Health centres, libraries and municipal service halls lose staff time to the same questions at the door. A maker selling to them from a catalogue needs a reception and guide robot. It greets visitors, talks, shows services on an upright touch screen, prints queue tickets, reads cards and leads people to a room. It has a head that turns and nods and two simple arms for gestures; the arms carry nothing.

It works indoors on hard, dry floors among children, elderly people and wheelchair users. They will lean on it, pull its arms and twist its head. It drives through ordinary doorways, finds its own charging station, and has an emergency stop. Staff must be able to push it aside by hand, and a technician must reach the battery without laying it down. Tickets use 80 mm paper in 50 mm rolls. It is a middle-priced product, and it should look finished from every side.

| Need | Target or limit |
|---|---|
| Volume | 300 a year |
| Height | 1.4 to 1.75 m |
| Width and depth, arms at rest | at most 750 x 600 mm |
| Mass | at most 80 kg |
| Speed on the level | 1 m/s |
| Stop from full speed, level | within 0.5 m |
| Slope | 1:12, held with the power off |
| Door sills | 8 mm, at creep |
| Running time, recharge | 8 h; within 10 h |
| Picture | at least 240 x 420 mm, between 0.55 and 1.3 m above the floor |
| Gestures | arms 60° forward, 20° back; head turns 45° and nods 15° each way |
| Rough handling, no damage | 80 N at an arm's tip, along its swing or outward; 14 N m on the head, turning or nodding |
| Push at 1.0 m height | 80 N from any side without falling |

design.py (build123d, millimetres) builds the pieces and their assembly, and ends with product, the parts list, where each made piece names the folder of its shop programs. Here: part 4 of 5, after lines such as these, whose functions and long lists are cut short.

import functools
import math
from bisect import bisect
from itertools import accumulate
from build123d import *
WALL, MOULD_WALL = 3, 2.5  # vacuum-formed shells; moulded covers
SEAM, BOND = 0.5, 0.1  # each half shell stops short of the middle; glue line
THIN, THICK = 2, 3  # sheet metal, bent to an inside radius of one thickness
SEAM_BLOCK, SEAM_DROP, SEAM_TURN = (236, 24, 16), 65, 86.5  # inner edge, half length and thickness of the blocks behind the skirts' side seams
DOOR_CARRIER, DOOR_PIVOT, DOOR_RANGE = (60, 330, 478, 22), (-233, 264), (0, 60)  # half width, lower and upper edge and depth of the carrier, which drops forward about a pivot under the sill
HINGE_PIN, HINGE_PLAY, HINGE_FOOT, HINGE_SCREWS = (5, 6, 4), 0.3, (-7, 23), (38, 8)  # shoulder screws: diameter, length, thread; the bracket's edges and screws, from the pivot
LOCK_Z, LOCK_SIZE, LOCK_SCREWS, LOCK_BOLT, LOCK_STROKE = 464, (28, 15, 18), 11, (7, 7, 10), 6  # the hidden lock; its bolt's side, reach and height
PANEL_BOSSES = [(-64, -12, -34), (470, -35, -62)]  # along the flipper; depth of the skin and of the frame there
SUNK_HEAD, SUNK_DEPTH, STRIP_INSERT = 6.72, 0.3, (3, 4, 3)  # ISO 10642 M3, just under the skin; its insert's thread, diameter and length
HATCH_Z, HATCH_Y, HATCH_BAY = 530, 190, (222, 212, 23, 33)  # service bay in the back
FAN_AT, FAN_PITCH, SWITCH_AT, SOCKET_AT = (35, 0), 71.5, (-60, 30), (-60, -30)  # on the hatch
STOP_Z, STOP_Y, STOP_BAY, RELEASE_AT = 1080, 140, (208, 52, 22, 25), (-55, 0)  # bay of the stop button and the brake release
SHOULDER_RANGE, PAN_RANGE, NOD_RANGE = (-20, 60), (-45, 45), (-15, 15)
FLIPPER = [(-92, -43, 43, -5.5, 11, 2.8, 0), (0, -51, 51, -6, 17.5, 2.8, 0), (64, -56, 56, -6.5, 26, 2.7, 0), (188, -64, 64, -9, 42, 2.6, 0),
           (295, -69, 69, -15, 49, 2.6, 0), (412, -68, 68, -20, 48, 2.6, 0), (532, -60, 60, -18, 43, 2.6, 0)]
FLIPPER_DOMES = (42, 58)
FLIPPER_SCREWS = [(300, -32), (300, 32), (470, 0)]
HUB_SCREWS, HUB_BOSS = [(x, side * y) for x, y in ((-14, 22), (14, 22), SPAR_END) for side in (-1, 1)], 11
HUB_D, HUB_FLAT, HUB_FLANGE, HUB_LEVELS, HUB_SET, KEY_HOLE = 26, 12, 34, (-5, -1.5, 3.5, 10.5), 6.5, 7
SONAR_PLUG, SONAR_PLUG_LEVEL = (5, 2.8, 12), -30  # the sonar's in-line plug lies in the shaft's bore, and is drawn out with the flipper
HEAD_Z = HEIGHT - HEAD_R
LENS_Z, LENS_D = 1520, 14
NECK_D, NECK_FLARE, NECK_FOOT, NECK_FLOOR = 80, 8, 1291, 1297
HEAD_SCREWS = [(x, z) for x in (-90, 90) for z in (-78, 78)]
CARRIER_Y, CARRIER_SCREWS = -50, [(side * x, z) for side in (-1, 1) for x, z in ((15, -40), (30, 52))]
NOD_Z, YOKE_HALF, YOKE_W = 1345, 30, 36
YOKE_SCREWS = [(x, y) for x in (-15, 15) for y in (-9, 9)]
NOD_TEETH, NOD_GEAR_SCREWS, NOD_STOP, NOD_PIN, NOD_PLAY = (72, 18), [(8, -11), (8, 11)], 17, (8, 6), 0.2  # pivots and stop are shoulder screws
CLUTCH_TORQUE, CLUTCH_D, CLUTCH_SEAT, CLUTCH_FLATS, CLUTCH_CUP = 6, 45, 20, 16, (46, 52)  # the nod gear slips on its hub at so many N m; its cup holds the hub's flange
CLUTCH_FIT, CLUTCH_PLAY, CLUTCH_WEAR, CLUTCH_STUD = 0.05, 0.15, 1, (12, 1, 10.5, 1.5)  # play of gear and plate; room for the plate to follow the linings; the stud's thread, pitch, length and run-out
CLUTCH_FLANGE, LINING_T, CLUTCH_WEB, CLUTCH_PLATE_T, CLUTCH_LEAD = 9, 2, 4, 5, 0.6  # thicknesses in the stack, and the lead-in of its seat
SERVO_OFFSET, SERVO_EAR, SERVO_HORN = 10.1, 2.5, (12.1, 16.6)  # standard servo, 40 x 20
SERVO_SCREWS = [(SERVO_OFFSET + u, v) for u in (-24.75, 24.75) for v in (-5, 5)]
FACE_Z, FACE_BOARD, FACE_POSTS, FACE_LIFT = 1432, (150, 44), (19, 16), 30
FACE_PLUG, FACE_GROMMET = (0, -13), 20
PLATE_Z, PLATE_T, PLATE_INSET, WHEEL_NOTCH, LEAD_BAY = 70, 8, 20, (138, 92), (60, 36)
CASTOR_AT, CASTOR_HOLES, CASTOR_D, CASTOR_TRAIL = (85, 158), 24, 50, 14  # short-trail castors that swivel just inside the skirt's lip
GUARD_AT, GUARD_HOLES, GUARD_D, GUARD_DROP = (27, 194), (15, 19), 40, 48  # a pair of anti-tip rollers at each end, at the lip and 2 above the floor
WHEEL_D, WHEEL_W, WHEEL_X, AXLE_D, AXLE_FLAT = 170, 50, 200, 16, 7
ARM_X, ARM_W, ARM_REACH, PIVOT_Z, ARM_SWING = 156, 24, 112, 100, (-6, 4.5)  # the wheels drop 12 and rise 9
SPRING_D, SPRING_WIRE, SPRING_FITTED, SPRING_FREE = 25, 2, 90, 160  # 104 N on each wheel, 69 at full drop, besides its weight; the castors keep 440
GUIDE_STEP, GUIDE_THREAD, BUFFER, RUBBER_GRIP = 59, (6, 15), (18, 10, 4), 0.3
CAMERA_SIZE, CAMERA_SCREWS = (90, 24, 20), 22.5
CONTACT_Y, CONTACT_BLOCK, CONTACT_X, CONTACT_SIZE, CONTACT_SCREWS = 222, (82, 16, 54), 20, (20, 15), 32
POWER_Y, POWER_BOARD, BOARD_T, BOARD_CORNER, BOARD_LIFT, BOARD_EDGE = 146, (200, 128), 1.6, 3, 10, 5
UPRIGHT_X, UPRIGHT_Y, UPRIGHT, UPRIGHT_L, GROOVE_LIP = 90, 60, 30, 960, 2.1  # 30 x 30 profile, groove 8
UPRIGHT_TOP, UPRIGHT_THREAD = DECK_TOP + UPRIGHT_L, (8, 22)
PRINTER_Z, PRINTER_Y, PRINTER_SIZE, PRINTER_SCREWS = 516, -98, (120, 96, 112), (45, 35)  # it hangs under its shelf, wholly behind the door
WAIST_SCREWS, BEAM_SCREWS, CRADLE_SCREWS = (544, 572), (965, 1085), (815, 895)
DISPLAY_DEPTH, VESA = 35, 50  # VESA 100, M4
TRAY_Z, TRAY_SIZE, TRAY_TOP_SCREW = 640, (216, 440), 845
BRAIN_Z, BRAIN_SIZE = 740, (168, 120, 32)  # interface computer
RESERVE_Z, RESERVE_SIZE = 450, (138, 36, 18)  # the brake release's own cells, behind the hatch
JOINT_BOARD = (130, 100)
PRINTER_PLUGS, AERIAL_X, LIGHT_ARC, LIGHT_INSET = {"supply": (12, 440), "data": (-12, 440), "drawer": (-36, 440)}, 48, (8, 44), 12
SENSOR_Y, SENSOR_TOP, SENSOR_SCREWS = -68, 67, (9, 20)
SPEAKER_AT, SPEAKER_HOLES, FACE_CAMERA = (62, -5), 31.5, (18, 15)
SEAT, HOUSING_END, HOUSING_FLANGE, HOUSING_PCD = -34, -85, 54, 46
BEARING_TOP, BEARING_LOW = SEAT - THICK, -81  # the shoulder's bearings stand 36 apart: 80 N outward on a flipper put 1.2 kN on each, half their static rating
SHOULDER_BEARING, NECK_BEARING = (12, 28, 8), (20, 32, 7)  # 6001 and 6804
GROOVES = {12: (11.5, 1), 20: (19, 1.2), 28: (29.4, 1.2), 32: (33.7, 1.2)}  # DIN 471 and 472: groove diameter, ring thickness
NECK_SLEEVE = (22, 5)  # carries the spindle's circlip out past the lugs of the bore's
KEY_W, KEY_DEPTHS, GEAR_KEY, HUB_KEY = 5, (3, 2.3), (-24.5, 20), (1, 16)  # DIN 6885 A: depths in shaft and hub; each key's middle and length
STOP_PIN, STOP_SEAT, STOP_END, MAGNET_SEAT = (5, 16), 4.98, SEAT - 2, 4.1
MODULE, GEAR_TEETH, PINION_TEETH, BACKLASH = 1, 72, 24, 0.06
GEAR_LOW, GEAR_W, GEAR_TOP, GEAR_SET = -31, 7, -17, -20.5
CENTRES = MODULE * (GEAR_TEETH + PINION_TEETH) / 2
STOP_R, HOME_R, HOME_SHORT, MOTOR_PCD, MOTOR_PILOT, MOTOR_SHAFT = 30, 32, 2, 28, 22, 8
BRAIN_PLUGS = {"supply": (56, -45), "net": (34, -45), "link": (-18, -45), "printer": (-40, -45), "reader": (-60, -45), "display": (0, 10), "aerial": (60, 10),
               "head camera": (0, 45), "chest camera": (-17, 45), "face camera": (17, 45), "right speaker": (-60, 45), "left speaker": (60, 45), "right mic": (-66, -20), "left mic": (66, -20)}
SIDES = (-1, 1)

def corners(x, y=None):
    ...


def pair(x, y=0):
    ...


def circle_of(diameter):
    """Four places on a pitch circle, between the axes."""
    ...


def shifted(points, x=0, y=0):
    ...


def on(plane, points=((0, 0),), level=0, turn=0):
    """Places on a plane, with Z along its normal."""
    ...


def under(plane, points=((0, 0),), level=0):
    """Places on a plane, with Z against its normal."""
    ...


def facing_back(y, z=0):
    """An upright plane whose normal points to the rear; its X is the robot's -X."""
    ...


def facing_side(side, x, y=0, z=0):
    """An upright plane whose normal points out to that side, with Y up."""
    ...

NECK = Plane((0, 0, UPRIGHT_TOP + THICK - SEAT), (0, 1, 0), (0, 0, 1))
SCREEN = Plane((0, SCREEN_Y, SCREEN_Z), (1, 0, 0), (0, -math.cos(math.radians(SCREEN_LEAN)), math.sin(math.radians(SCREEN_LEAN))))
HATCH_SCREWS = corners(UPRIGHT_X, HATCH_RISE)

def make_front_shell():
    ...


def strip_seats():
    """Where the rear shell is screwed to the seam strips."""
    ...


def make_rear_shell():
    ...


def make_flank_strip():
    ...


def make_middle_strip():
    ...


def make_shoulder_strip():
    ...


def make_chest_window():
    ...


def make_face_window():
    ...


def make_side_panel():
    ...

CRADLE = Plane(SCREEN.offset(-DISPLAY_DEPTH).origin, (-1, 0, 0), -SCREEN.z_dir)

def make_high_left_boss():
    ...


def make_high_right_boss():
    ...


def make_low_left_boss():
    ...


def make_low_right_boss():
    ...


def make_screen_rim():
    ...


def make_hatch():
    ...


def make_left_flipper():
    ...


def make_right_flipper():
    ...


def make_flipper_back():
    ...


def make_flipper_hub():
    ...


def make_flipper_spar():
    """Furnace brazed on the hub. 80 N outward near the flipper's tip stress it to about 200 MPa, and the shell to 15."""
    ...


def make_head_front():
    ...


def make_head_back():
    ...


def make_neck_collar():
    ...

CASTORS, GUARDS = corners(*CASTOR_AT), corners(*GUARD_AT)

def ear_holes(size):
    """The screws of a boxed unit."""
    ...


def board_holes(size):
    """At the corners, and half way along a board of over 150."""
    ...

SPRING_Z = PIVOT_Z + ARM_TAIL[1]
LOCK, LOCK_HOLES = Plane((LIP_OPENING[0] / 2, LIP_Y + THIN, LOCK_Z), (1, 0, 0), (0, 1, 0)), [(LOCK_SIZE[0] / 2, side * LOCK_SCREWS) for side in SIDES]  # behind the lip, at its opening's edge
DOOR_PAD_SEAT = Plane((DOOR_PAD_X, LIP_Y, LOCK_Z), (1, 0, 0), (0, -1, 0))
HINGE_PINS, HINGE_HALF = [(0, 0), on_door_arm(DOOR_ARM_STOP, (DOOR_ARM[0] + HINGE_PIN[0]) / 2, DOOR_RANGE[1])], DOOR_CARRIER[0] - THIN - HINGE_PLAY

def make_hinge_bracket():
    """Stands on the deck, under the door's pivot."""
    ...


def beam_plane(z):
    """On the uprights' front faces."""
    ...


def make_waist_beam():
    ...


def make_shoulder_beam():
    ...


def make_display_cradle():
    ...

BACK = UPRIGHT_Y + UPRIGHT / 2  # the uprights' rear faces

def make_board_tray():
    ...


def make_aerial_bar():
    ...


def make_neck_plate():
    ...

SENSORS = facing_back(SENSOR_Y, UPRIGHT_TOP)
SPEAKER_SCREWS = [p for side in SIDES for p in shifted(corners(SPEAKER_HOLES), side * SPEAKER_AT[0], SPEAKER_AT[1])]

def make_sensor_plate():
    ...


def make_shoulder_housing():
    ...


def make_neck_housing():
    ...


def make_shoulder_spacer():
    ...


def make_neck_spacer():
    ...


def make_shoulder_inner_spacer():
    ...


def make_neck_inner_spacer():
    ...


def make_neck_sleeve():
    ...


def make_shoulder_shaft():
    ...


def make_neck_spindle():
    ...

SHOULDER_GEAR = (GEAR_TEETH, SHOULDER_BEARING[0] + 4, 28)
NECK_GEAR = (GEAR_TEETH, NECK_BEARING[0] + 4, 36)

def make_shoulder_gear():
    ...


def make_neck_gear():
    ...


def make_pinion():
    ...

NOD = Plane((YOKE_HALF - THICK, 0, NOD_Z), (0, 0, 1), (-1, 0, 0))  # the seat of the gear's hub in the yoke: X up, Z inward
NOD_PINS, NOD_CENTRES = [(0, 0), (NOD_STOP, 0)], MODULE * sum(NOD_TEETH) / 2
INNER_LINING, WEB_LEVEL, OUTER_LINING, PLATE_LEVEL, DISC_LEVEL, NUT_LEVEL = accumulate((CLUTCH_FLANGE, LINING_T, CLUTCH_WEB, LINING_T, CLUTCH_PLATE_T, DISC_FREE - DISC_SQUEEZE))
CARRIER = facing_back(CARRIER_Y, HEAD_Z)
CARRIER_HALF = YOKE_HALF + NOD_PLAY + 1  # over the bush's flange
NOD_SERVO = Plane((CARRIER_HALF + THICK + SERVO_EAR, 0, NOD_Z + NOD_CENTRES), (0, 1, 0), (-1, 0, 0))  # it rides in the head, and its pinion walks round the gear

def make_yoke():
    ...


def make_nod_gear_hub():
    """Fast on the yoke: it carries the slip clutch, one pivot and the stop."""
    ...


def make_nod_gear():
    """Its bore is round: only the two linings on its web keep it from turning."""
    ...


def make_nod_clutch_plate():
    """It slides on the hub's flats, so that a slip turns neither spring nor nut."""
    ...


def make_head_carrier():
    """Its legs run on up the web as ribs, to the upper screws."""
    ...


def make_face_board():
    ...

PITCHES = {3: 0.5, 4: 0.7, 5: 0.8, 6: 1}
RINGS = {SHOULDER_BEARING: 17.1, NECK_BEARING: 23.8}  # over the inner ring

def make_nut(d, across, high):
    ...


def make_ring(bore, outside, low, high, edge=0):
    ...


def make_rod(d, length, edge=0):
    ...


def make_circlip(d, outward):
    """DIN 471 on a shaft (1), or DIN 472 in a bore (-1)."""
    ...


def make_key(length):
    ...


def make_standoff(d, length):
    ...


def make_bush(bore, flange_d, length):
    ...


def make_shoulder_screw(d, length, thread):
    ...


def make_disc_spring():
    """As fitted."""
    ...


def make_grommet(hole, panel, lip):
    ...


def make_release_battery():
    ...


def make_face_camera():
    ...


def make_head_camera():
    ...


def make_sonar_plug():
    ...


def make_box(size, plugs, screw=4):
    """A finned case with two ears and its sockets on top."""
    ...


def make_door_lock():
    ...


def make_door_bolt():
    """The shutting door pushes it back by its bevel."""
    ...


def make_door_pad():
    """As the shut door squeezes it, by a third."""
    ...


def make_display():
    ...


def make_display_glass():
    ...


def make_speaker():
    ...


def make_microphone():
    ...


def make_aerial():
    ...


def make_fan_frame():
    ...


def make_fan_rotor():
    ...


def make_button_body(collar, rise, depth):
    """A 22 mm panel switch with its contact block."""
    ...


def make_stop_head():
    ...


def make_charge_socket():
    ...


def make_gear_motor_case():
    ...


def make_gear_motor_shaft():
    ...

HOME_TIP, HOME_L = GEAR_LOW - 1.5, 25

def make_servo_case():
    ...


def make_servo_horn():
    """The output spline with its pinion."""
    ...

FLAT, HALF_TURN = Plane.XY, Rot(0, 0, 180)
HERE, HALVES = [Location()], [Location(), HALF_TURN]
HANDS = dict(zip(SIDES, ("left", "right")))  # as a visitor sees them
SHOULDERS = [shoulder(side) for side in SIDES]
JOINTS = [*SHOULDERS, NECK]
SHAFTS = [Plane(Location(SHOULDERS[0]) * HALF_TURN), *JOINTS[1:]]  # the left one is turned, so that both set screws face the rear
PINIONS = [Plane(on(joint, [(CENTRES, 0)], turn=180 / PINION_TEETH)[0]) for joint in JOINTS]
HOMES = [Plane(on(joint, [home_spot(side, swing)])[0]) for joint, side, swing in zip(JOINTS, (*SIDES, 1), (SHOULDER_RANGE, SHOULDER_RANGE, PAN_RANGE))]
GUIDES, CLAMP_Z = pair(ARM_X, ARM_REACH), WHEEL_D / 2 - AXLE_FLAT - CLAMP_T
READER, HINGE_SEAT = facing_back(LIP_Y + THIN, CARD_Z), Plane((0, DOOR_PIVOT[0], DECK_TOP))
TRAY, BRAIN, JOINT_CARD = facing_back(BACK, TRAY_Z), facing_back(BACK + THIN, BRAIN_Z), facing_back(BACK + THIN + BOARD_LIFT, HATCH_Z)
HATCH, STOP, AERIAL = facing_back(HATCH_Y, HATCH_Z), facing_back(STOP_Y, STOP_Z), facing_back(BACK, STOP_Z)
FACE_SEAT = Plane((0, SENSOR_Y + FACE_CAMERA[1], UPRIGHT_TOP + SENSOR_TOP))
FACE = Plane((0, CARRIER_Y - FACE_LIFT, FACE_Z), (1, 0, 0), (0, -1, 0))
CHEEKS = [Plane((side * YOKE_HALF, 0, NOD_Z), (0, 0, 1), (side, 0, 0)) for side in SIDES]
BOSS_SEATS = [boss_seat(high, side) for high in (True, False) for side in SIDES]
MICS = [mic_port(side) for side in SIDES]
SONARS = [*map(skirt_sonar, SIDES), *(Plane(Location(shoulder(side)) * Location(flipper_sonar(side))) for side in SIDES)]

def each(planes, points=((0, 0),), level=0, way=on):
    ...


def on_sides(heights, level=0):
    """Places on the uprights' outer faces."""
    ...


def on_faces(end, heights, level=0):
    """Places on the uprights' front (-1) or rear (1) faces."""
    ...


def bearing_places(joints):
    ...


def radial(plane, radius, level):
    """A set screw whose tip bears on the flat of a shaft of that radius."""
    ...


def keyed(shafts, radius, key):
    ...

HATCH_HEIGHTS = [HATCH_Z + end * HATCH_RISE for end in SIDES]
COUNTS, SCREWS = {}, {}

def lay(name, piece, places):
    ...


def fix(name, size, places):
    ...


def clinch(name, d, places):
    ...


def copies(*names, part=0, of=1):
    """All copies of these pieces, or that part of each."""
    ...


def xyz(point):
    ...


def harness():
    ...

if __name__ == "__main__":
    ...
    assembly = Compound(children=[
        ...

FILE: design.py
        *lay("Hinge bracket", make_hinge_bracket(), on(HINGE_SEAT)),  # Hinge bracket
        *fix("Hinge bracket screw", "ISO4762 M4x8", on(HINGE_SEAT, pair(*HINGE_SCREWS), THICK)),  # Hinge bracket screw
        *lay("Hinge screw", make_shoulder_screw(*HINGE_PIN), [p for side in SIDES for p in on(facing_side(side, HINGE_HALF, *DOOR_PIVOT), [(side * u, v) for u, v in HINGE_PINS])]),  # Hinge screw
        *lay("Door lock", make_door_lock(), on(LOCK)),  # Door lock
        *lay("Door bolt", make_door_bolt(), on(LOCK)),  # Door bolt
        *fix("Door lock screw", "ISO7380 M3x5", on(LOCK, LOCK_HOLES, 1.5)),  # Door lock screw
        *lay("Door pad", make_door_pad(), on(DOOR_PAD_SEAT)),  # Door pad
        *lay("Waist beam", make_waist_beam(), on(beam_plane(sum(WAIST_SCREWS) / 2))),  # Waist beam
        *lay("Shoulder beam", make_shoulder_beam(), on(beam_plane(sum(BEAM_SCREWS) / 2))),  # Shoulder beam
        *clinch("Beam nut", 4, [p for x, _, seat in PANEL_BOSSES for p in each(SHOULDERS, [(x, 0)], seat - THICK, under)]),  # Beam nut
        *fix("Beam screw", "ISO4762 M5x10", on_faces(-1, [*WAIST_SCREWS, *BEAM_SCREWS], THICK)),  # Beam screw
        *lay("Display cradle", make_display_cradle(), on(CRADLE)),  # Display cradle
        *fix("Cradle screw", "ISO4762 M5x10", on_sides(CRADLE_SCREWS, THIN)),  # Cradle screw
        *lay("Display", make_display(), on(SCREEN)),  # Display
        *lay("Display glass", make_display_glass(), on(SCREEN)),  # Display glass
        *lay("Screen rim", make_screen_rim(), on(SCREEN)),  # Screen rim
        *fix("Display screw", "ISO4762 M4x10", on(CRADLE, corners(VESA), THIN)),  # Display screw
        *lay("Board tray", make_board_tray(), on(TRAY)),  # Board tray
        *clinch("Board tray nut", 3, under(JOINT_CARD, board_holes(JOINT_BOARD), -BOARD_LIFT - THIN)),  # Board tray nut
        *fix("Board tray screw", "ISO4762 M5x10", on_faces(1, [TRAY_TOP_SCREW], THIN)),  # Board tray screw
        *lay("Hatch standoff", make_standoff(5, HATCH_Y - WALL - BACK - THIN), on_faces(1, HATCH_HEIGHTS, THIN)),  # Hatch standoff
        *lay("Interface computer", make_box(BRAIN_SIZE, BRAIN_PLUGS, 5), on(BRAIN)),  # Interface computer
        *lay("Release battery", make_release_battery(), on(TRAY, [(0, RESERVE_Z - TRAY_Z)], THIN)),  # Release battery
        *fix("Computer screw", "ISO4762 M5x12", on(BRAIN, ear_holes(BRAIN_SIZE), THIN)),  # Computer screw
        *lay("Aerial bar", make_aerial_bar(), on(AERIAL)),  # Aerial bar
        *lay("Aerial", make_aerial(), on(AERIAL, [(AERIAL_X, 0)], THIN)),  # Aerial

        *lay("Back standoff", make_standoff(5, STOP_Y - WALL - BACK - THIN), on_faces(1, [STOP_Z], THIN)),  # Back standoff
        *lay("Neck plate", make_neck_plate(), on(FLAT, level=UPRIGHT_TOP)),  # Neck plate
        *lay("Sensor plate", make_sensor_plate(), on(SENSORS)),  # Sensor plate
        *clinch("Sensor plate nut", 4, on(SENSORS, pair(*SENSOR_SCREWS), THIN + THICK)),  # Sensor plate nut
        *fix("Sensor plate screw", "ISO7380 M4x8", under(SENSORS, pair(*SENSOR_SCREWS))),  # Sensor plate screw
        *lay("Speaker", make_speaker(), on(SENSORS, pair(*SPEAKER_AT), THIN)),  # Speaker
        *clinch("Speaker nut", 3, under(SENSORS, SPEAKER_SCREWS)),  # Speaker nut
        *fix("Speaker screw", "ISO7380 M3x6", on(SENSORS, SPEAKER_SCREWS, THIN + 1.5)),  # Speaker screw
        *lay("Microphone", make_microphone(), each(MICS, level=-WALL, way=under)),  # Microphone
        *lay("Face camera", make_face_camera(), on(FACE_SEAT)),  # Face camera
        *fix("Face camera screw", "ISO7380 M3x6", under(FACE_SEAT, pair(FACE_CAMERA[0]), -THIN)),  # Face camera screw
        *lay("Shoulder housing", make_shoulder_housing(), each(SHOULDERS)),  # Shoulder housing
        *lay("Shoulder outer ring", make_ring(RINGS[SHOULDER_BEARING] + 0.5, SHOULDER_BEARING[1], 0, SHOULDER_BEARING[2], 0.3), bearing_places(SHOULDERS)),  # Shoulder outer ring
        *lay("Shoulder inner ring", make_ring(SHOULDER_BEARING[0], RINGS[SHOULDER_BEARING], 0, SHOULDER_BEARING[2], 0.3), bearing_places(SHOULDERS)),  # Shoulder inner ring
        *lay("Shoulder spacer", make_shoulder_spacer(), each(SHOULDERS, level=BEARING_LOW + SHOULDER_BEARING[2])),  # Shoulder spacer
        *lay("Shoulder inner spacer", make_shoulder_inner_spacer(), each(SHOULDERS, level=BEARING_LOW + SHOULDER_BEARING[2])),  # Shoulder inner spacer
        *lay("Shoulder bore circlip", make_circlip(SHOULDER_BEARING[1], -1), each(SHOULDERS, level=BEARING_LOW, way=under)),  # Shoulder bore circlip
        *lay("Shoulder shaft", make_shoulder_shaft(), each(SHAFTS[:2])),  # Shoulder shaft
        *lay("Shoulder shaft circlip", make_circlip(SHOULDER_BEARING[0], 1), each(SHOULDERS, level=BEARING_LOW - 0.05, way=under)),  # Shoulder shaft circlip
        *lay("Shoulder gear", make_shoulder_gear(), each(SHAFTS[:2])),  # Shoulder gear
        *lay("Neck housing", make_neck_housing(), on(NECK)),  # Neck housing
        *lay("Neck outer ring", make_ring(RINGS[NECK_BEARING] + 0.5, NECK_BEARING[1], 0, NECK_BEARING[2], 0.3), bearing_places([NECK])),  # Neck outer ring
        *lay("Neck inner ring", make_ring(NECK_BEARING[0], RINGS[NECK_BEARING], 0, NECK_BEARING[2], 0.3), bearing_places([NECK])),  # Neck inner ring
        *lay("Neck spacer", make_neck_spacer(), on(NECK, level=BEARING_LOW + NECK_BEARING[2])),  # Neck spacer
        *lay("Neck inner spacer", make_neck_inner_spacer(), on(NECK, level=BEARING_LOW + NECK_BEARING[2])),  # Neck inner spacer
        *lay("Neck bore circlip", make_circlip(NECK_BEARING[1], -1), under(NECK, level=BEARING_LOW)),  # Neck bore circlip
        *lay("Neck spindle", make_neck_spindle(), on(NECK)),  # Neck spindle
        *lay("Neck sleeve", make_neck_sleeve(), under(NECK, level=BEARING_LOW)),  # Neck sleeve
        *lay("Neck shaft circlip", make_circlip(NECK_BEARING[0], 1), under(NECK, level=BEARING_LOW - NECK_SLEEVE[1] - 0.05)),  # Neck shaft circlip
        *lay("Neck gear", make_neck_gear(), on(NECK)),  # Neck gear
        *fix("Housing screw", "ISO7380 M4x10", each(JOINTS, circle_of(HOUSING_PCD), SEAT)),  # Housing screw
        *fix("Gear set screw", "ISO4026 M4x5", [radial(shaft, wheel[1] / 2, GEAR_SET) for shaft, wheel in zip(SHAFTS, (SHOULDER_GEAR, SHOULDER_GEAR, NECK_GEAR))]),  # Gear set screw
        *lay("Gear key", make_key(GEAR_KEY[1]), [*keyed(SHAFTS[:2], SHOULDER_GEAR[1] / 2, GEAR_KEY), *keyed([NECK], NECK_GEAR[1] / 2, GEAR_KEY)]),  # Gear key
        *lay("Stop pin", make_rod(*STOP_PIN), each(SHAFTS, [(0, -STOP_R)], STOP_END)),  # Stop pin
        *lay("Home magnet", make_rod(4, 2), each(SHAFTS, [(0, STOP_R)], GEAR_LOW)),  # Home magnet
        *lay("Home sensor", make_rod(5, HOME_L), each(HOMES, level=HOME_TIP, way=under)),  # Home sensor
        *lay("Home sensor nut", make_nut(5, 8, 4.7), each(HOMES, level=BEARING_TOP, way=under)),  # Home sensor nut
        *lay("Gear motor", make_gear_motor_case(), each(JOINTS, [(CENTRES, 0)])),  # Gear motor
        *lay("Gear motor shaft", make_gear_motor_shaft(), each(PINIONS)),  # Gear motor shaft
        *fix("Motor screw", "ISO7380 M3x8", each(JOINTS, shifted(circle_of(MOTOR_PCD), CENTRES), SEAT)),  # Motor screw
        *lay("Pinion", make_pinion(), each(PINIONS)),  # Pinion
        *fix("Pinion set screw", "ISO4026 M4x5", [radial(pinion, MOTOR_SHAFT / 2, GEAR_SET) for pinion in PINIONS]),  # Pinion set screw
        *lay("Front shell", make_front_shell(), HERE),  # Front shell
        *lay("Chest window", make_chest_window(), HERE),  # Chest window
        *lay("Face window", make_face_window(), HERE),  # Face window
        *lay("High left boss", make_high_left_boss(), on(BOSS_SEATS[0])),  # High left boss
        *lay("High right boss", make_high_right_boss(), on(BOSS_SEATS[1])),  # High right boss
        *lay("Low left boss", make_low_left_boss(), on(BOSS_SEATS[2])),  # Low left boss
        *lay("Low right boss", make_low_right_boss(), on(BOSS_SEATS[3])),  # Low right boss
        *lay("Boss insert", make_ring(4, 5, -8, 0), each(BOSS_SEATS, way=under)),  # Boss insert
        *fix("Front shell screw", "ISO4762 M4x8", each(BOSS_SEATS, level=-THIN, way=under)),  # Front shell screw
        *lay("Flank strip", make_flank_strip(), HALVES),  # Flank strip
        *lay("Middle strip", make_middle_strip(), HALVES),  # Middle strip
        *lay("Shoulder strip", make_shoulder_strip(), HALVES),  # Shoulder strip
        *lay("Strip insert", make_ring(*STRIP_INSERT[:2], -STRIP_INSERT[2], 0), [HALF_TURN * seat for seat in each(strip_seats(), level=-WALL - BOND)]),  # Strip insert
        *fix("Strip screw", "ISO10642 M3x8", [HALF_TURN * seat for seat in each(strip_seats(), level=-SUNK_DEPTH)]),  # Strip screw
        *lay("Rear shell", make_rear_shell(), [HALF_TURN]),  # Rear shell
        *fix("Rear shell screw", "ISO7380 M5x12", on(STOP, pair(UPRIGHT_X))),  # Rear shell screw
        *lay("Stop button", make_button_body(29.5, 11, 47), on(STOP)),  # Stop button
        *lay("Stop button head", make_stop_head(), on(STOP)),  # Stop button head
        *lay("Stop button nut", make_ring(22, 29, -6, 0), on(STOP, level=-WALL)),  # Stop button nut
        *lay("Brake release", make_button_body(26, 3, 35), on(STOP, [RELEASE_AT])),  # Brake release
        *lay("Brake release button", make_rod(18.3, 8), on(STOP, [RELEASE_AT], -1)),  # Brake release button
        *lay("Brake release nut", make_ring(22, 29, -4, 0), on(STOP, [RELEASE_AT], -WALL)),  # Brake release nut
        *lay("Hatch", make_hatch(), on(HATCH)),  # Hatch
        *fix("Hatch screw", "ISO7380 M5x16", on(HATCH, HATCH_SCREWS, THICK)),  # Hatch screw
        *lay("Fan frame", make_fan_frame(), under(HATCH, [FAN_AT])),  # Fan frame
        *lay("Fan rotor", make_fan_rotor(), under(HATCH, [FAN_AT])),  # Fan rotor
        *fix("Fan screw", "ISO7380 M4x35", on(HATCH, shifted(corners(FAN_PITCH / 2), *FAN_AT), THICK)),  # Fan screw
        *lay("Fan nut", make_nut(4, 7, 3.2), under(HATCH, shifted(corners(FAN_PITCH / 2), *FAN_AT), -25)),  # Fan nut
        *lay("Main switch", make_button_body(26, 3, 35), on(HATCH, [SWITCH_AT], THICK)),  # Main switch
        *lay("Main switch button", make_rod(18.3, 8), on(HATCH, [SWITCH_AT], THICK - 1)),  # Main switch button
        *lay("Main switch nut", make_ring(22, 29, -4, 0), on(HATCH, [SWITCH_AT])),  # Main switch nut
        *lay("Charge socket", make_charge_socket(), on(HATCH, [SOCKET_AT])),  # Charge socket
        *lay("Charge socket nut", make_nut(16, 18, 2), on(HATCH, [SOCKET_AT], THICK)),  # Charge socket nut
        *lay("Side panel", make_side_panel(), each(SHOULDERS)),  # Side panel
        *fix("Side panel screw", "ISO7380 M4x8", [p for joint in SHOULDERS for x, _, seat in PANEL_BOSSES for p in on(joint, [(x, 0)], seat + MOULD_WALL)]),  # Side panel screw
        *lay("Left flipper", make_left_flipper(), on(SHOULDERS[0])),  # Left flipper
        *lay("Right flipper", make_right_flipper(), on(SHOULDERS[1])),  # Right flipper
        *lay("Flipper back", make_flipper_back(), each(SHOULDERS)),  # Flipper back
        *lay("Flipper hub", make_flipper_hub(), each(SHAFTS[:2])),  # Flipper hub
        *lay("Flipper spar", make_flipper_spar(), [*under(SHOULDERS[0], level=HUB_LEVELS[2]), *on(SHOULDERS[1], level=HUB_LEVELS[1])]),  # Flipper spar
        *lay("Hub key", make_key(HUB_KEY[1]), keyed(SHAFTS[:2], SHOULDER_GEAR[1] / 2, HUB_KEY)),  # Hub key
        *lay("Sonar plug", make_sonar_plug(), each(SHOULDERS, level=SONAR_PLUG_LEVEL)),  # Sonar plug
        *lay("Flipper insert", make_ring(4, 5, -8, 0), [p for joint in SHOULDERS for p in (*under(joint, HUB_SCREWS, HUB_LEVELS[2]), *under(joint, FLIPPER_SCREWS, HUB_LEVELS[1]))]),  # Flipper insert
        *fix("Hub screw", "ISO7380 M4x14", each(SHOULDERS, HUB_SCREWS, HUB_LEVELS[1] - 2, under)),  # Hub screw
        *fix("Flipper screw", "ISO7380 M4x8", each(SHOULDERS, FLIPPER_SCREWS, HUB_LEVELS[1] - 2, under)),  # Flipper screw
        *fix("Hub set screw", "ISO4026 M4x5", [radial(shaft, SHOULDER_GEAR[1] / 2, HUB_SET) for shaft in SHAFTS[:2]]),  # Hub set screw
        *lay("Neck collar", make_neck_collar(), on(FLAT, level=NECK_FOOT)),  # Neck collar
        *lay("Yoke", make_yoke(), on(FLAT, level=NECK_FLOOR)),  # Yoke
        *fix("Yoke screw", "ISO4762 M4x16", on(FLAT, YOKE_SCREWS, NECK_FLOOR + THICK)),  # Yoke screw
        *lay("Nod gear hub", make_nod_gear_hub(), on(NOD)),  # Nod gear hub
        *lay("Nod gear", make_nod_gear(), on(NOD)),  # Nod gear
        *lay("Nod clutch lining", make_ring(CLUTCH_SEAT + CLUTCH_PLAY, CLUTCH_D, 0, LINING_T, 0.3), [*on(NOD, level=INNER_LINING), *on(NOD, level=OUTER_LINING)]),  # Nod clutch lining
        *lay("Nod clutch plate", make_nod_clutch_plate(), on(NOD, level=PLATE_LEVEL)),  # Nod clutch plate
        *lay("Nod clutch spring", make_disc_spring(), on(NOD, level=DISC_LEVEL)),  # Nod clutch spring
        *lay("Nod clutch nut", make_nut(CLUTCH_STUD[0], 18, 6), on(NOD, level=NUT_LEVEL)),  # Nod clutch nut
        *fix("Nod gear screw", "ISO10642 M3x8", under(NOD, NOD_GEAR_SCREWS, -THICK)),  # Nod gear screw
        *lay("Nod servo", make_servo_case(), on(NOD_SERVO)),  # Nod servo
        *lay("Nod servo horn", make_servo_horn(), on(NOD_SERVO)),  # Nod servo horn
        *fix("Servo screw", "ISO7380 M3x10", under(NOD_SERVO, SERVO_SCREWS)),  # Servo screw
        *lay("Servo nut", make_nut(3, 5.5, 4), on(NOD_SERVO, SERVO_SCREWS, SERVO_EAR + THICK)),  # Servo nut
        *lay("Idler screw", make_shoulder_screw(NOD_PIN[0], 10, NOD_PIN[1]), [*on(CHEEKS[0]), *on(CHEEKS[1], NOD_PINS)]),  # Idler screw
        *lay("Idler nut", make_nut(6, 10, 5.2), under(CHEEKS[0], level=-THICK)),  # Idler nut
        *lay("Idler bush", make_bush(NOD_PIN[0], 15, 5.5), each(CHEEKS, level=CARRIER_HALF - YOKE_HALF, way=under)),  # Idler bush
        *lay("Head carrier", make_head_carrier(), on(CARRIER)),  # Head carrier
        *lay("Carrier grommet", make_grommet(FACE_GROMMET, THICK, 1.5), on(CARRIER, shifted([FACE_PLUG], y=FACE_Z - HEAD_Z))),  # Carrier grommet
        *clinch("Carrier nut", 3, under(FACE, corners(*FACE_POSTS), -FACE_LIFT - THICK)),  # Carrier nut
        *lay("Face standoff", make_standoff(3, FACE_LIFT), on(FACE, corners(*FACE_POSTS), -FACE_LIFT)),  # Face standoff
        *lay("Face board", make_face_board(), on(FACE)),  # Face board
        *fix("Face board screw", "ISO7380 M3x6", on(FACE, corners(*FACE_POSTS), BOARD_T)),  # Face board screw
        *lay("Head camera", make_head_camera(), on(CARRIER, [(0, LENS_Z - HEAD_Z)])),  # Head camera
        *fix("Head camera screw", "ISO7380 M3x8", on(CARRIER, pair(9, LENS_Z - HEAD_Z), THICK)),  # Head camera screw
        *lay("Head front", make_head_front(), on(FLAT, level=HEAD_Z)),  # Head front
        *lay("Head back", make_head_back(), on(FLAT, level=HEAD_Z)),  # Head back
        *lay("Head insert", make_ring(5, 6, -8, 0), [*on(CARRIER, CARRIER_SCREWS), *on(facing_back(2, HEAD_Z), HEAD_SCREWS)]),  # Head insert
        *fix("Carrier screw", "ISO4762 M5x10", on(CARRIER, CARRIER_SCREWS, THICK)),  # Carrier screw
        *fix("Head screw", "ISO4762 M5x10", on(facing_back(2, HEAD_Z), HEAD_SCREWS, MOULD_WALL)),  # Head screw
    ])

    def made(material, finish, *names):
        return {name: {"folder": name.lower().replace(" ", "_").replace("-", "_"), "material": material, "finish": finish} for name in names}

    def bought(what, material, finish, grams, *threads, **more):
        return {"bought": what, "material": material, "finish": finish, "grams": grams, **({"threads": sum(threads, [])} if threads else {}), **more}

    def thread(d, start, end, points=((0, 0),), male=False, pitch=None):
        return [{"male": male, "d": d, "pitch": pitch or PITCHES[d], "from": [x, y, start], "to": [x, y, end]} for x, y in points]

    def standoff(d, length):
        return bought(f"male-female hexagon standoff M{d} x {length:g} + {d + 3}, brass", "brass", "brass", round(length * {3: 0.21, 5: 0.46}[d], 1),
                      thread(d, 0, -d - 3, male=True), thread(d, length, length - 2 * d - 1))

    def key(length):
        return bought(f"parallel key DIN6885 A {KEY_W} x {KEY_W} x {length}, steel C45", "steel C45", "bright steel", round(length * 0.186, 1))

    def circlip(what, d):
        return bought(f"{what} circlip DIN {471 if what == 'shaft' else 472} {d} x {GROOVES[d][1]}, groove {GROOVES[d][0]}", "spring steel", "blackened steel", round(d * GROOVES[d][1] / 23, 1), flexible=True)

    CASTOR = "swivel castor with 50 mm rubber wheel, trail 14, holes 48 x 48, 70 high, 40 kg"
    GUARD = "fixed castor, 40 x 12 nylon, 30 kg"
    HUB_MOTOR = "brushless hub servo motor 6.5 inch, 24 V 150 W, 8 N m, 4096-pulse encoder, sealed bearings, built-in spring-applied brake 4 N m, 20 to 30 V"
    GEAR_MOTOR = "NEMA 17 stepper motor 24 V 1.7 A, 0.42 N m, with 14:1 planetary gearbox and 12-bit magnetic encoder"
    SERVO = "servo standard 60 g, digital, steel gears, 5 V, 2 N m, with a steel pinion m1 z18 as its horn"
    DISPLAY = "21.5 inch touch display 12 V 20 W, bonded cover glass, VESA 100"
    FAN = "axial fan 80 x 80 x 25, 12 V 2 W, 64 m3/h"
    STOP_BUTTON = "latching mushroom emergency stop for a 22 mm hole, 2 NC, 24 V 3 A"
    SWITCH = "latching push switch 22 mm, on-off, 36 V 25 A"
    RELEASE = "momentary push switch 22 mm, 1 NO, 36 V 3 A"
    SOCKET = "round charging socket for a 16 mm hole, three poles, 7 A"
    DOOR_LOCK = "solenoid cabinet lock 12 V 0.4 A, sprung bevelled bolt, stroke 6, locked without current"
    STEEL, ALUMINIUM, WHITE, BLACK = "mild steel S235", "aluminium 6061-T6", "white paint", "black plastic"
    STRIP_NAMES = ("Flank strip", "Middle strip", "Shoulder strip")

    pieces = {
        **made("ABS", WHITE, "Front shell", "Rear shell", "Front skirt", "Rear skirt", "Door", "Hatch", "Left flipper", "Right flipper", "Neck collar"),
        **made("PC", "white plastic", "Head front", "Head back"),
        **made("ABS", BLACK, "Side panel", "Flipper back", "Screen rim", "Skirt shelf"),
        **made("ABS", "white plastic", "High left boss", "High right boss", "Low left boss", "Low right boss", *STRIP_NAMES),
        **made("PC", "#101216 plastic", "Chest window", "Face window"),
        **made("acrylic", "#101216 plastic", "Low window"),
        **made("acrylic", "clear", "Window port"),
        **made("acrylic", "#0b0d20 plastic", "Light band"),
        **made(STEEL, "dark grey paint", "Chassis plate", "Deck", "Gusset", "Axle clamp", "Neck plate", "Shoulder beam", "Anti-roll bar", "Yoke", "Hinge bracket"),
        **made("steel DC01", "dark grey paint", "Battery tray", "Battery stop", "Battery strap", "Scanner bracket", "Printer shelf", "Door carrier", "Display cradle", "Board tray", "Aerial bar", "Sensor plate"),
        **made("aluminium 5052-H32", "aluminium", "Waist beam", "Head carrier"),
        **made("free-cutting steel 11SMnPb30", "zinc steel", "Post", "Spring guide", "Skirt standoff"),
        **made("steel C45", "blackened steel", "Pivot pin", "Pinion", "Shoulder gear", "Nod gear", "Nod gear hub", "Flipper hub"),
        **made("alloy steel 42CrMo4", "blackened steel", "Shoulder shaft"),
        **made("structural steel S355", "blackened steel", "Flipper spar", "Nod clutch plate"),
        **made(ALUMINIUM, "aluminium", "Pivot block", "Swing arm", "Shoulder housing", "Neck housing", "Shoulder spacer", "Neck spacer", "Shoulder inner spacer", "Neck inner spacer",
               "Neck sleeve", "Neck spindle", "Neck gear"),
        **made("aluminium 6063-T6", "aluminium", "Upright"),
        **made("spring steel", "zinc steel", "Suspension spring"),
        **made("foam", "black rubber", "Battery pad"),
        **made("rubber EPDM", "black rubber", "Bumper cap"),
        **made("acetal (POM)", BLACK, "Contact block", "Seam block"),
        **made("brass C360", "nickel", "Charge contact"),
        **made("FR4", "green plastic", "Power board", "Joint board", "Face board"),
        **SCREWS,
        **{name: {"bought": size} for size, names in {
            "INSERT M4x8": ("Boss insert", "Flipper insert", "Door insert"), "INSERT M5x8": ("Head insert",), "ISO4032 M4": ("Fan nut",), "ISO4032 M5": ("Home sensor nut",), "ISO4032 M6": ("Idler nut",),
            "BEARING 6001": ("Shoulder outer ring", "Shoulder inner ring"), "BEARING 6804": ("Neck outer ring", "Neck inner ring"),
            "DIN6799 8": ("Pivot clip",), "ISO10511 M3": ("Servo nut",), "MAGNET 4x2": ("Home magnet",), "ISO2338 4x26": ("Column pin",), "ISO4035 M12x1": ("Contact nut", "Nod clutch nut"),
            "INSERT M3x3": ("Strip insert",)}.items() for name in names},
        "Stop pin": bought("hardened dowel pin 5 m6 x 16, steel, ISO 8734", "bearing steel 100Cr6", "bright steel", 2.4),
        "Gear key": key(GEAR_KEY[1]), "Hub key": key(HUB_KEY[1]),
        "Castor plate": bought(CASTOR, "zinc steel", "zinc steel", 86),
        "Castor fork": bought(CASTOR, "zinc steel", "zinc steel", 93),
        "Castor wheel": bought(CASTOR, "rubber", "grey rubber", 33),
        "Anti-tip bracket": bought(GUARD, "zinc steel", "zinc steel", 65),
        "Anti-tip roller": bought(GUARD, "PA6", BLACK, 17),
        "Hub motor stator": bought(HUB_MOTOR, "steel", "zinc steel", 1750),
        "Hub motor rotor": bought(HUB_MOTOR, "aluminium", "dark grey paint", 1150),
        "Tyre": bought(HUB_MOTOR, "rubber", "black rubber", 400),
        "Pivot bush": bought("flanged plain bush 10 x 12 x 10, flange 18, plastic", "PA6", "dark grey plastic", 0.7),
        "Idler bush": bought("flanged plain bush 8 x 10 x 5.5, flange 15, plastic", "PA6", "dark grey plastic", 0.35),
        "Buffer": bought("rubber buffer washer 18 x 4, tight on a 10 mm rod", "rubber", "black rubber", 0.85),
        "Grommet": bought("rubber grommet for a 28 mm hole, 28 x 22, 6 mm panel", "rubber", "black rubber", 4, flexible=True),
        "Carrier grommet": bought("rubber grommet for a 20 mm hole, 20 x 14, 3 mm panel", "rubber", "black rubber", 1.8, flexible=True),
        "Cable tie": bought("cable tie 4.8 x 200, nylon, 220 N", "PA6", BLACK, 0.8, flexible=True),
        "Hammer nut": bought("T-slot nut M5 for groove 8, with sprung ball, steel", "mild steel", "zinc steel", 8.9, thread(5, 1.6, -5.6)),
        "Idler screw": bought("shoulder screw 8 x 10, M6, ISO 7379, 12.9", "alloy steel", "blackened steel", 11.5, thread(6, 0, -11, male=True)),
        "Seam standoff": standoff(5, SEAM_DROP), "Hatch standoff": standoff(5, HATCH_Y - WALL - BACK - THIN), "Back standoff": standoff(5, STOP_Y - WALL - BACK - THIN),
        "Board standoff": standoff(3, BOARD_LIFT), "Face standoff": standoff(3, FACE_LIFT),
        "Shoulder bore circlip": circlip("bore", SHOULDER_BEARING[1]), "Shoulder shaft circlip": circlip("shaft", SHOULDER_BEARING[0]),
        "Neck bore circlip": circlip("bore", NECK_BEARING[1]), "Neck shaft circlip": circlip("shaft", NECK_BEARING[0]),
        "Ring terminal": bought("uninsulated cable lug for an M5 screw, 2.5 mm2", "copper", "tin", 0.9),
        "Contact washer": bought("spring lock washer M5, DIN 127 B, 5.1 x 9.2 x 1.2", "spring steel", "zinc steel", 0.4),
        "Battery": bought("lithium battery pack 7S, 25.2 V 42 Ah, with protection board, thermistor, charge gauge and RS-485 port", "PVC", "blue plastic", 7800),
        "Release battery": bought("lithium battery pack 24 V 1.4 Ah, eight CR123A cells in a row, self-adhesive, with lead", "PVC", "blue plastic", 145),
        "Laser scanner": bought("laser scanner 12 V 3 W, 360 deg, 10 m", "PC", BLACK, 190),
        "Dock sensor": bought("infrared docking receiver in an M8 barrel, 5 V", "PC", BLACK, 2, thread(8, CONTACT_BLOCK[1], 0, male=True, pitch=1.25)),
        "Depth camera": bought("depth camera, USB 5 V 2 W", "aluminium", BLACK, 75, thread(3, 0, -6, pair(CAMERA_SCREWS))),
        "Face camera": bought("binocular face camera, USB 5 V 1 W", "aluminium", BLACK, 20, thread(3, 0, 6, pair(FACE_CAMERA[0]))),
        "Head camera": bought("camera module 8 megapixel, USB 5 V 1 W", "aluminium", BLACK, 14, thread(3, 0, -6, pair(9))),
        "Sonar": bought("ultrasonic distance sensor 5 V, two 13 mm transducers", "ABS", BLACK, 14),
        "Sonar plug": bought("keyed in-line plug and socket, four poles at 1 mm, 1 A", "PA6", "white plastic", 0.2),
        "Bumper": bought("rubber safety switching edge 11 x 25, 400 long, sealed ends, with 8k2 end resistor, 24 V", "rubber", "black rubber", 110),
        "LED bar": bought("flexible LED light bar, blue, 12 V 2 W", "PVC", "blue plastic", 30),
        "Wheel driver": bought("dual servo driver for hub motors, 20 to 36 V, 2 x 15 A, CAN, with a quick-stop input and terminals for the brakes", "aluminium", "dark grey paint", 430),
        "Navigation computer": bought("fanless computer with inertial sensor, 12 V 20 W", "aluminium", "dark grey paint", 800),
        "Interface computer": bought("Android computer with 2 x 10 W amplifier and wireless network, 12 V 25 W", "aluminium", "dark grey paint", 620),
        "Printer": bought("thermal ticket printer 80 mm, 50 mm roll loaded from the front, 12 V 40 W", "steel", "grey plastic", 850, thread(4, 0, -8, corners(*PRINTER_SCREWS))),
        "Card reader": bought("insertion card reader, USB 5 V 1 W", "ABS", "grey plastic", 90),
        "Door lock": bought(DOOR_LOCK, "steel", "zinc steel", 32),
        "Door bolt": bought(DOOR_LOCK, "steel", "zinc steel", 7),
        "Door pad": bought("self-adhesive pad of soft foam 16 x 24, 36 thick before it is squeezed", "foam", "black rubber", 1),
        "Hinge screw": bought("shoulder screw 5 x 6, M4, 12.9", "alloy steel", "blackened steel", 3.4, thread(4, 0, -8, male=True)),
        "Display": bought(DISPLAY, "steel", BLACK, 3700, thread(4, -DISPLAY_DEPTH, 10 - DISPLAY_DEPTH, corners(VESA))),
        "Display glass": bought(DISPLAY, "glass", "#d4ebf5 plastic", 700),
        "Speaker": bought("loudspeaker 3 inch with sealed back, 4 ohm, 10 W", "zinc steel", BLACK, 205),
        "Microphone": bought("electret microphone 9.7 mm in a sealing rubber boot, -40 dB", "rubber", "black rubber", 1.6),
        "Aerial": bought("adhesive antenna 2.4 and 5 GHz", "ABS", BLACK, 12),
        "Gear motor": bought(GEAR_MOTOR, "steel", "black paint", 535, thread(3, BEARING_TOP, BEARING_TOP - 7, circle_of(MOTOR_PCD))),
        "Gear motor shaft": bought(GEAR_MOTOR, "steel", "steel", 12),
        "Home sensor": bought("Hall proximity sensor M5, 5 V", "brass", "nickel", 5, thread(5, 0, HOME_L, male=True)),
        "Nod servo": bought(SERVO, "PA6-GF30", BLACK, 59),
        "Nod servo horn": bought(SERVO, "steel", "steel", 10),
        "Nod clutch lining": bought(f"friction disc {CLUTCH_D} x {CLUTCH_SEAT} x {LINING_T}, dry, friction 0.35, for a slip clutch set to {CLUTCH_TORQUE} N m", "phenolic laminate", "brown plastic", 4),
        "Nod clutch spring": bought("disc spring 25 x 12.2 x 0.7 to DIN 2093 C, 1.6 high when free, 540 N as fitted", "spring steel", "blackened steel", 2.05),
        "Fan frame": bought(FAN, "PBT-GF30", BLACK, 44),
        "Fan rotor": bought(FAN, "PBT-GF30", BLACK, 30),
        "Stop button": bought(STOP_BUTTON, "PA6", "yellow plastic", 42, thread(22, -0.5, -14, male=True, pitch=1.5)),
        "Stop button head": bought(STOP_BUTTON, "PA6", "red plastic", 14),
        "Stop button nut": bought(STOP_BUTTON, "PA6", "grey plastic", 4, thread(22, -6, 0, pitch=1.5)),
        "Main switch": bought(SWITCH, "stainless steel", "steel", 38, thread(22, -0.5, -14, male=True, pitch=1)),
        "Main switch button": bought(SWITCH, "stainless steel", "steel", 6),
        "Main switch nut": bought(SWITCH, "brass", "nickel", 6, thread(22, -4, 0, pitch=1)),
        "Brake release": bought(RELEASE, "stainless steel", "steel", 38, thread(22, -0.5, -14, male=True, pitch=1)),
        "Brake release button": bought(RELEASE, "stainless steel", "steel", 6),
        "Brake release nut": bought(RELEASE, "brass", "nickel", 6, thread(22, -4, 0, pitch=1)),
        "Charge socket": bought(SOCKET, "zinc", "nickel", 12, thread(16, 0, 11.5, male=True, pitch=1)),
        "Charge socket nut": bought(SOCKET, "brass", "nickel", 1.4, thread(16, 0, 2, pitch=1)),
    }

    def half(k, *names):
        return copies(*names, part=k, of=2)

    def third(k, *names):
        return copies(*names, part=k, of=3)

    def joined(how, small, large):
        """Each of the small copies with the large one that it belongs to."""
        return [[copy, large[k * len(large) // len(small)], how] for k, copy in enumerate(small)]

    def hinge(name, base, at, axis, span=None, **more):
        return {"name": name, "type": "hinge", "on": base, "moves": name, "at": xyz(at), "axis": xyz(axis), **({"range": list(span)} if span else {}), **more}

    def put(names, way, travel):
        return {"put": copies(names) if isinstance(names, str) else names, "from": xyz(way), "travel": travel}

    def first(names):
        return {"put": copies(names) if isinstance(names, str) else names}

    def unit(name, way, travel, *steps):
        return [{"group": name, "steps": list(steps)}, put(["@" + name], way, travel)]

    ABOVE, BELOW, FRONT, REAR = Vector(0, 0, 1), Vector(0, 0, -1), Vector(0, -1, 0), Vector(0, 1, 0)
    OUTWARD, STRIP_WAYS = [Vector(side, 0, 0) for side in SIDES], [seat.z_dir.rotate(Axis.Z, 180) for seat in strip_seats()]
    BOSSES = copies("High left boss", "High right boss", "Low left boss", "Low right boss")
    FLIPPERS, SHAFT_COPIES, GEARS = copies("Left flipper", "Right flipper"), copies("Shoulder shaft", "Neck spindle"), copies("Shoulder gear", "Neck gear")
    CLINCHED = [("Scanner nut", "Scanner bracket"), ("Beam nut", "Shoulder beam", "Waist beam"), ("Board tray nut", "Board tray"),
                ("Sensor plate nut", "Neck plate"), ("Speaker nut", "Sensor plate"), ("Carrier nut", "Head carrier")]
    AXES = [*(f"{hand} flipper" for hand in HANDS.values()), "neck"]

    def sideways(name):
        return [put(half(k, name), way, 14) for k, way in enumerate(OUTWARD)]

    def wheel_steps(k):
        return [put(copies("Buffer")[k:k + 1], ABOVE, 6),
                *unit(f"wheel {k + 1}", ABOVE, 140, first(half(k, "Swing arm")), *(put([bush], way, 12) for bush, way in zip(half(k, "Pivot bush"), OUTWARD)),
                      put(half(k, "Hub motor stator", "Hub motor rotor", "Tyre"), BELOW, 30), put(half(k, "Axle clamp"), BELOW, 6), put(half(k, "Clamp screw"), BELOW, 29)),
                put(half(k, "Pivot pin"), OUTWARD[k], 60), put(half(k, "Pivot clip"), ABOVE, 16), put(half(k, "Suspension spring"), ABOVE, 10),
                *unit(f"guide {k + 1}", ABOVE, 140, first(half(k, "Spring guide")), put(copies("Buffer")[2 + k:3 + k], BELOW, GUIDE_STEP + 4))]

    def motor_steps(k):
        out = JOINTS[k].z_dir
        return [put(third(k, "Housing screw"), out, 14), put(third(k, "Gear motor", "Gear motor shaft"), -out, 24), put(third(k, "Motor screw"), out, 12),
                put(third(k, "Home sensor"), -out, 50), put(third(k, "Home sensor nut"), -out, 26)]

    def gear_steps(k, way, travel):
        return [*unit(f"gear {k + 1}", way, travel, first([GEARS[k]]), put(third(k, "Stop pin"), -JOINTS[k].z_dir, 16), put(third(k, "Home magnet"), -JOINTS[k].z_dir, 4)),
                put(third(k, "Gear set screw"), SHAFTS[k].y_dir, 12)]

    def pinion_steps(k):
        return [put(third(k, "Pinion"), JOINTS[k].z_dir, 18), put(third(k, "Pinion set screw"), PINIONS[k].y_dir, 12)]

    def shoulder_steps(k):
        """A cartridge from the bench press: the bearings go on the shaft by their inner rings, then into the housing by their outer rings."""
        out, (top, low) = JOINTS[k].z_dir, map(list, zip(half(k, "Shoulder outer ring"), half(k, "Shoulder inner ring")))
        return [*unit(f"cartridge {k + 1}", -out, 50, first([SHAFT_COPIES[k]]), put(top, -out, 52), put(half(k, "Shoulder inner spacer", "Shoulder spacer"), -out, 44), put(low, -out, 16),
                      put(half(k, "Shoulder housing"), out, 100), put(half(k, "Shoulder bore circlip"), -out, 8), put(half(k, "Shoulder shaft circlip"), -out, 8),
                      put(third(k, "Gear key"), -SHAFTS[k].y_dir, 6)),
                *motor_steps(k), *gear_steps(k, out, 50), *pinion_steps(k)]

    def neck_steps():
        """On the bench press: the bearings go into the housing by their outer rings; as the spindle goes in, a piloted anvil backs the lower inner ring, and the inner spacer the upper."""
        top, low = map(list, zip(copies("Neck outer ring"), copies("Neck inner ring")))
        return [*unit("neck housing", BELOW, 8, first("Neck housing"), put(top, BELOW, 52), put(copies("Neck inner spacer", "Neck spacer"), BELOW, 44), put(low, BELOW, 16),
                      put("Neck bore circlip", BELOW, 8)), *motor_steps(2),
                *unit("spindle", ABOVE, 61, first("Neck spindle"), put(third(2, "Gear key"), -NECK.y_dir, 6), *gear_steps(2, BELOW, 77)),
                put("Neck sleeve", BELOW, 12), put("Neck shaft circlip", BELOW, 8), *pinion_steps(2)]

    def shelf_steps(k):
        return [put(half(k, "Skirt shelf"), ABOVE, 20), put(half(k, "Light band"), ABOVE, 14)]

    def flipper_steps(k):
        out = SHOULDERS[k].z_dir
        return [put(half(k, "Side panel"), out, 70), put(half(k, "Side panel screw"), out, 50), put(half(k, "Hub key"), -SHAFTS[k].y_dir, 6), put(half(k, "Sonar plug"), out, 44),
                *unit(f"flipper {k + 1}", out, 30, first([FLIPPERS[k]]), put(half(k, "Flipper insert"), -out, 12),
                      {"put": [copies("Sonar")[2 + k]], "path": [xyz(SONARS[2 + k].z_dir * -14), xyz(out * -30)]},
                      *unit(f"spar {k + 1}", -out, 16, first(half(k, "Flipper hub")), put(half(k, "Flipper spar"), out, 16)),
                      put(half(k, "Flipper back"), -out, 16), put(half(k, "Hub screw", "Flipper screw"), -out, 34)),
                put(half(k, "Hub set screw"), REAR, 70)]

    bodies = {"chassis": copies("Chassis plate"),
              "neck": [*copies("Neck spindle", "Neck inner ring", "Neck inner spacer", "Neck sleeve", "Neck shaft circlip", "Neck gear", "Neck collar", "Yoke", "Yoke screw", "Nod gear screw",
                               "Nod gear hub", "Nod clutch lining", "Nod clutch plate", "Nod clutch spring", "Nod clutch nut", "Idler nut", "Idler screw"), *third(2, "Gear key", "Gear set screw", "Stop pin", "Home magnet")],
              "head": copies("Head carrier", "Nod servo", "Servo screw", "Servo nut", "Idler bush", "Carrier grommet", "Carrier nut", "Face standoff", "Face board", "Face board screw", "Head camera", "Head camera screw",
                             "Head front", "Head back", "Head insert", "Carrier screw", "Head screw"),
              "swing arms": copies("Swing arm", "Pivot bush", "Hub motor stator", "Axle clamp", "Clamp screw", "Anti-roll bar", "Anti-roll bar screw"), "head pinion": copies("Nod servo horn"), "nod clutch": copies("Nod gear"),
              "door": copies("Door", "Door insert", "Door carrier", "Door screw", "Card reader", "Reader screw"), "door bolt": copies("Door bolt"),
              "fan": copies("Fan rotor"), "stop button": copies("Stop button head"), "main switch": copies("Main switch button"), "brake release": copies("Brake release button")}
    joints = [hinge("neck", "chassis", NECK.origin, ABOVE, PAN_RANGE), hinge("head", "neck", (0, 0, NOD_Z), (1, 0, 0), NOD_RANGE),
              hinge("nod clutch", "neck", NOD.origin, (1, 0, 0), holds_by=["Nod clutch lining-2", "Nod gear-1"]),  # it turns only when the head is forced
              hinge("head pinion", "head", NOD_SERVO.origin, (1, 0, 0)), hinge("swing arms", "chassis", (0, -ARM_REACH, PIVOT_Z), (1, 0, 0), ARM_SWING),
              hinge("fan", "chassis", HATCH.from_local_coords(FAN_AT), REAR), hinge("brake release", "chassis", STOP.from_local_coords(RELEASE_AT), FRONT, (0, 3), type="slide"),
              hinge("door bolt", "chassis", LOCK.origin, LOCK.x_dir, (0, LOCK_STROKE), type="slide"),
              hinge("door", "chassis", (0, *DOOR_PIVOT), (1, 0, 0), DOOR_RANGE, after={"door bolt": LOCK_STROKE}, holds_by=copies("Door bolt", "Door carrier")),
              hinge("stop button", "chassis", STOP.origin, FRONT, (0, 5), type="slide", holds_by=copies("Stop button head", "Stop button")),
              hinge("main switch", "chassis", HATCH.from_local_coords(SWITCH_AT), FRONT, (0, 3), type="slide", holds_by=copies("Main switch button", "Main switch"))]
    drives = [{"joint": "neck", "by": third(2, "Gear motor", "Gear motor shaft"), "rated": 4, "peak": 7, "speed": 60},
              {"joint": "head", "by": copies("Nod servo", "Nod servo horn"), "rated": 2.7, "peak": 5.4, "speed": 30}]  # its peak is the least that the slip clutch holds
    stops, springs = [{"joint": "head", "at": end, "between": ["Head carrier-1", "Idler screw-3"]} for end in NOD_RANGE], []
    stops += [{"joint": "door", "at": end, "between": meet} for end, meet in zip(DOOR_RANGE, (["Door-1", "Printer shelf-1"], ["Door carrier-1", "Hinge screw-2"]))]
    for k, (side, hand) in enumerate(HANDS.items()):
        arm, wheel, guide = "swing arms", f"{hand} wheel", GUIDES[k]
        bodies |= {wheel: half(k, "Hub motor rotor", "Tyre"),
                   AXES[k]: [FLIPPERS[k], copies("Sonar")[2 + k], *third(k, "Gear key", "Gear set screw", "Stop pin", "Home magnet"),
                             *half(k, "Flipper back", "Flipper hub", "Flipper spar", "Hub key", "Sonar plug", "Flipper insert", "Hub screw", "Flipper screw", "Hub set screw", "Shoulder shaft", "Shoulder inner ring",
                                   "Shoulder inner spacer", "Shoulder shaft circlip", "Shoulder gear")]}
        joints += [hinge(wheel, arm, (side * WHEEL_X, 0, WHEEL_D / 2), (1, 0, 0)),
                   hinge(AXES[k], "chassis", SHOULDERS[k].origin, SHOULDERS[k].z_dir * -side, SHOULDER_RANGE)]
        drives += [{"joint": wheel, "by": half(k, "Hub motor stator", "Hub motor rotor"), "rated": 8, "peak": 16, "speed": 672, "brake": True},
                   {"joint": AXES[k], "by": third(k, "Gear motor", "Gear motor shaft"), "rated": 4, "peak": 7, "speed": 45}]
        stops += [{"joint": arm, "at": end, "between": [*half(k, "Swing arm"), buffer]} for end, buffer in zip(ARM_SWING, copies("Buffer")[k::2])]
        springs += [{"copy": half(k, "Suspension spring")[0], "from": [arm, [*guide, SPRING_Z]], "to": ["chassis", [*guide, SPRING_Z + SPRING_FITTED]]}]
    for k, (x, y) in enumerate(CASTORS):
        bodies |= {f"castor swivel {k + 1}": [f"Castor fork-{k + 1}"], f"castor {k + 1}": [f"Castor wheel-{k + 1}"]}
        joints += [hinge(f"castor swivel {k + 1}", "chassis", (x, y, PLATE_Z), ABOVE), hinge(f"castor {k + 1}", f"castor swivel {k + 1}", (x, y + CASTOR_TRAIL, CASTOR_D / 2), (1, 0, 0))]
    for k, at in enumerate(GUARDS):
        bodies[f"anti-tip roller {k + 1}"] = [f"Anti-tip roller-{k + 1}"]
        joints += [hinge(f"anti-tip roller {k + 1}", "chassis", (*at, PLATE_Z - GUARD_DROP), (1, 0, 0))]
    for k, axis in enumerate(AXES):
        bodies[f"{axis} pinion"] = third(k, "Gear motor shaft", "Pinion", "Pinion set screw")
        joints += [hinge(f"{axis} pinion", "chassis", PINIONS[k].origin, JOINTS[k].z_dir * (-1 if k == 1 else 1))]

    product = {
        "name": "Reception and guide robot",
        "yearly": 300,
        "pieces": pieces,
        "bodies": bodies,
        "joins": [*joined("press", copies("Pivot bush"), copies("Swing arm")), *(join for k in (0, 1) for join in joined("press", half(k, "Buffer"), copies("Spring guide"))),
                  *(join for nut, *sheets in CLINCHED for join in joined("press", copies(nut), copies(*sheets))),
                  *joined("glue", copies("Door pad"), copies("Printer shelf")), *joined("braze", copies("Flipper spar"), copies("Flipper hub")),
                  *joined("glue", copies(*STRIP_NAMES), copies("Front shell")), *joined("glue", copies("Window port"), copies("Low window")),
                  *joined("press", copies("Shoulder outer ring"), copies("Shoulder housing")), *joined("press", copies("Shoulder inner ring"), copies("Shoulder shaft")),
                  *joined("press", copies("Neck outer ring"), copies("Neck housing")), *joined("press", copies("Neck inner ring"), copies("Neck spindle")),
                  *joined("press", copies("Stop pin"), GEARS), *joined("glue", copies("Home magnet"), GEARS), *joined("press", copies("Idler bush"), copies("Head carrier")),
                  # The inserts are knurled and melted in, not pressed cold
                  *joined("press", copies("Boss insert"), BOSSES), *joined("press", copies("Flipper insert"), FLIPPERS), *joined("press", copies("Head insert"), copies("Head front")),
                  *joined("press", copies("Door insert"), copies("Door")), *joined("press", copies("Strip insert"), copies(*STRIP_NAMES)), *joined("press", copies("Column pin"), copies("Upright")),
                  *joined("glue", copies("Microphone"), copies("Front shell")), *joined("glue", copies("Aerial"), copies("Aerial bar")), *joined("glue", copies("Release battery"), copies("Board tray")),
                  *joined("glue", [*BOSSES, *copies("Chest window", "Face window")], copies("Front shell")), *joined("glue", copies("Screen rim"), copies("Display glass")),
                  *joined("glue", copies("Skirt shelf"), copies("Front skirt", "Rear skirt")), *joined("glue", copies("Light band"), copies("Skirt shelf")),
                  *joined("glue", copies("LED bar"), half(0, "Skirt shelf")), *joined("glue", [*copies("Low window"), *half(0, "Sonar")], copies("Front skirt")),
                  *joined("glue", half(1, "Sonar"), FLIPPERS), *joined("glue", copies("Bumper", "Bumper cap"), copies("Front skirt")),
                  *joined("tie", copies("Cable tie"), copies("Post")[::2])],
        "joints": joints,
        "stops": stops,
        "springs": springs,
        "couples": [{"follows": "head pinion", "drive": "head", "ratio": NOD_TEETH[0] / NOD_TEETH[1], "between": copies("Nod servo horn", "Nod gear")},
                    *({"follows": f"{axis} pinion", "drive": axis, "ratio": -GEAR_TEETH / PINION_TEETH, "between": [f"Pinion-{k + 1}", GEARS[k]]} for k, axis in enumerate(AXES))],
        "drives": drives,
        "tools": [{"on": flipper, "at": xyz(joint.from_local_coords((FLIPPER[-1][0] + FLIPPER_DOMES[1], 0, 0))), "payload_kg": 0} for flipper, joint in zip(FLIPPERS, SHOULDERS)],
        "rolls": {"along": xyz(FRONT), "wheels": [*([f"{hand} wheel", f"Tyre-{k + 1}"] for k, hand in enumerate(HANDS.values())),
                                                  *([f"castor {k + 1}", f"Castor wheel-{k + 1}"] for k in range(len(CASTORS)))]},
        # Battery, 25.2 V (21 to 29.4) 42 Ah, feeds the power board through a 25 A fuse and the main switch; its gauge and thermistor report to the navigation computer.
        # Dock and charge socket feed it, each through an ideal diode that loses 0.2 W at 7 A, and a 10 A fuse; the power board senses both, and keeps the drives off while the charger's plug is in.
        # Drive rail, battery voltage, 18 A, behind two relays in series, each opened by its own contact of the stop button: wheel driver (two hub motors with
        # their encoders, 8 A each at peak) and joint board. The power board's supervisor precharges that rail through a relay of its own, which the stop button opens too,
        # and checks the relays for a weld. On the stop button, the bumper or a broken lead it first takes the wheel driver's go signal away, and the motors brake with 120 N;
        # about 0.6 s later the relays open (on the button, as their capacitors run down, whatever the supervisor does). They close again only after a reset on the screen.
        # The wheel driver's current limit holds starts and stops to those 120 N (1.6 m/s2): 50 N m of pitch, where 61 lift a castor and the anti-tip rollers hold up to 116.
        # Going forward under 0.2 m/s, the driver gives the motors their rated 8 N m for half a second at a time, within the same speed ramp: so the robot creeps over an 8 mm sill.
        # Scanner, cameras and sonars slow the robot to 0.05 m/s, or 0.03 down a ramp, before it can touch anything in its way,
        # and the inertial sensor to 0.5 m/s on a ramp; the bumper is the last resort, at that creep.
        # Brakes, battery voltage, 0.5 A, through the wheel driver's terminals and the wheels' leads: they fall in with either relay, and 2 x 4 N m hold 94 N
        # against the 60 N of a 1:12 ramp. To push the robot, even switched off, one holds the brake release beside the stop button.
        # For a flat battery the release has cells of its own, which join in through a diode on the power board, so that nothing charges them.
        # Joint board, 3 A of the drive rail: three stepper drivers set to 1 A a phase, which gives the 7 N m, and 5 V 3 A for nod servo and face board. Its controller,
        # the motors' encoders, the home sensors and the flippers' sonars stay alive on a 0.5 A feed from before the relays; an axis that is pushed off its place yields.
        # A hard push on the head slips the nod clutch as far as the stop. The servo is stronger than the clutch: one nod from end to end, at each start and after each visitor, slips the gear back to its zero.
        # Four 12 V rails of 5 A: interface computer, with speakers, microphones, card reader, aerial, and chest, face and head cameras (4.4 A at peak); display (1.7 A);
        # printer (3.3 A), whose drawer port pulses the door's lock (0.4 A) from the service menu; base (3 A): stop circuit, fan, LED bars, navigation computer, and from it scanner, low camera, dock sensor and the skirt's sonars.
        # The computers talk by Ethernet, navigation computer and wheel driver by CAN, and each computer with its board by a serial link.
        # The head's and the flippers' leads are drawn through spindle and shafts before the shells close, and are plugged in as head and flippers go on.
        "cables": harness(),
        # Screws into metal that have no lock nut or lock washer go in with medium threadlocker, which no join names
        "order": [
            first("Chassis plate"),
            put(copies("Castor plate", "Castor fork", "Castor wheel"), BELOW, 10), put("Castor screw", BELOW, 14),
            put(copies("Anti-tip bracket", "Anti-tip roller"), BELOW, 10), put("Anti-tip screw", BELOW, 12),
            put("Pivot block", ABOVE, 10), put("Pivot screw", ABOVE, 44), *wheel_steps(0), *wheel_steps(1), put("Guide screw", BELOW, 24),
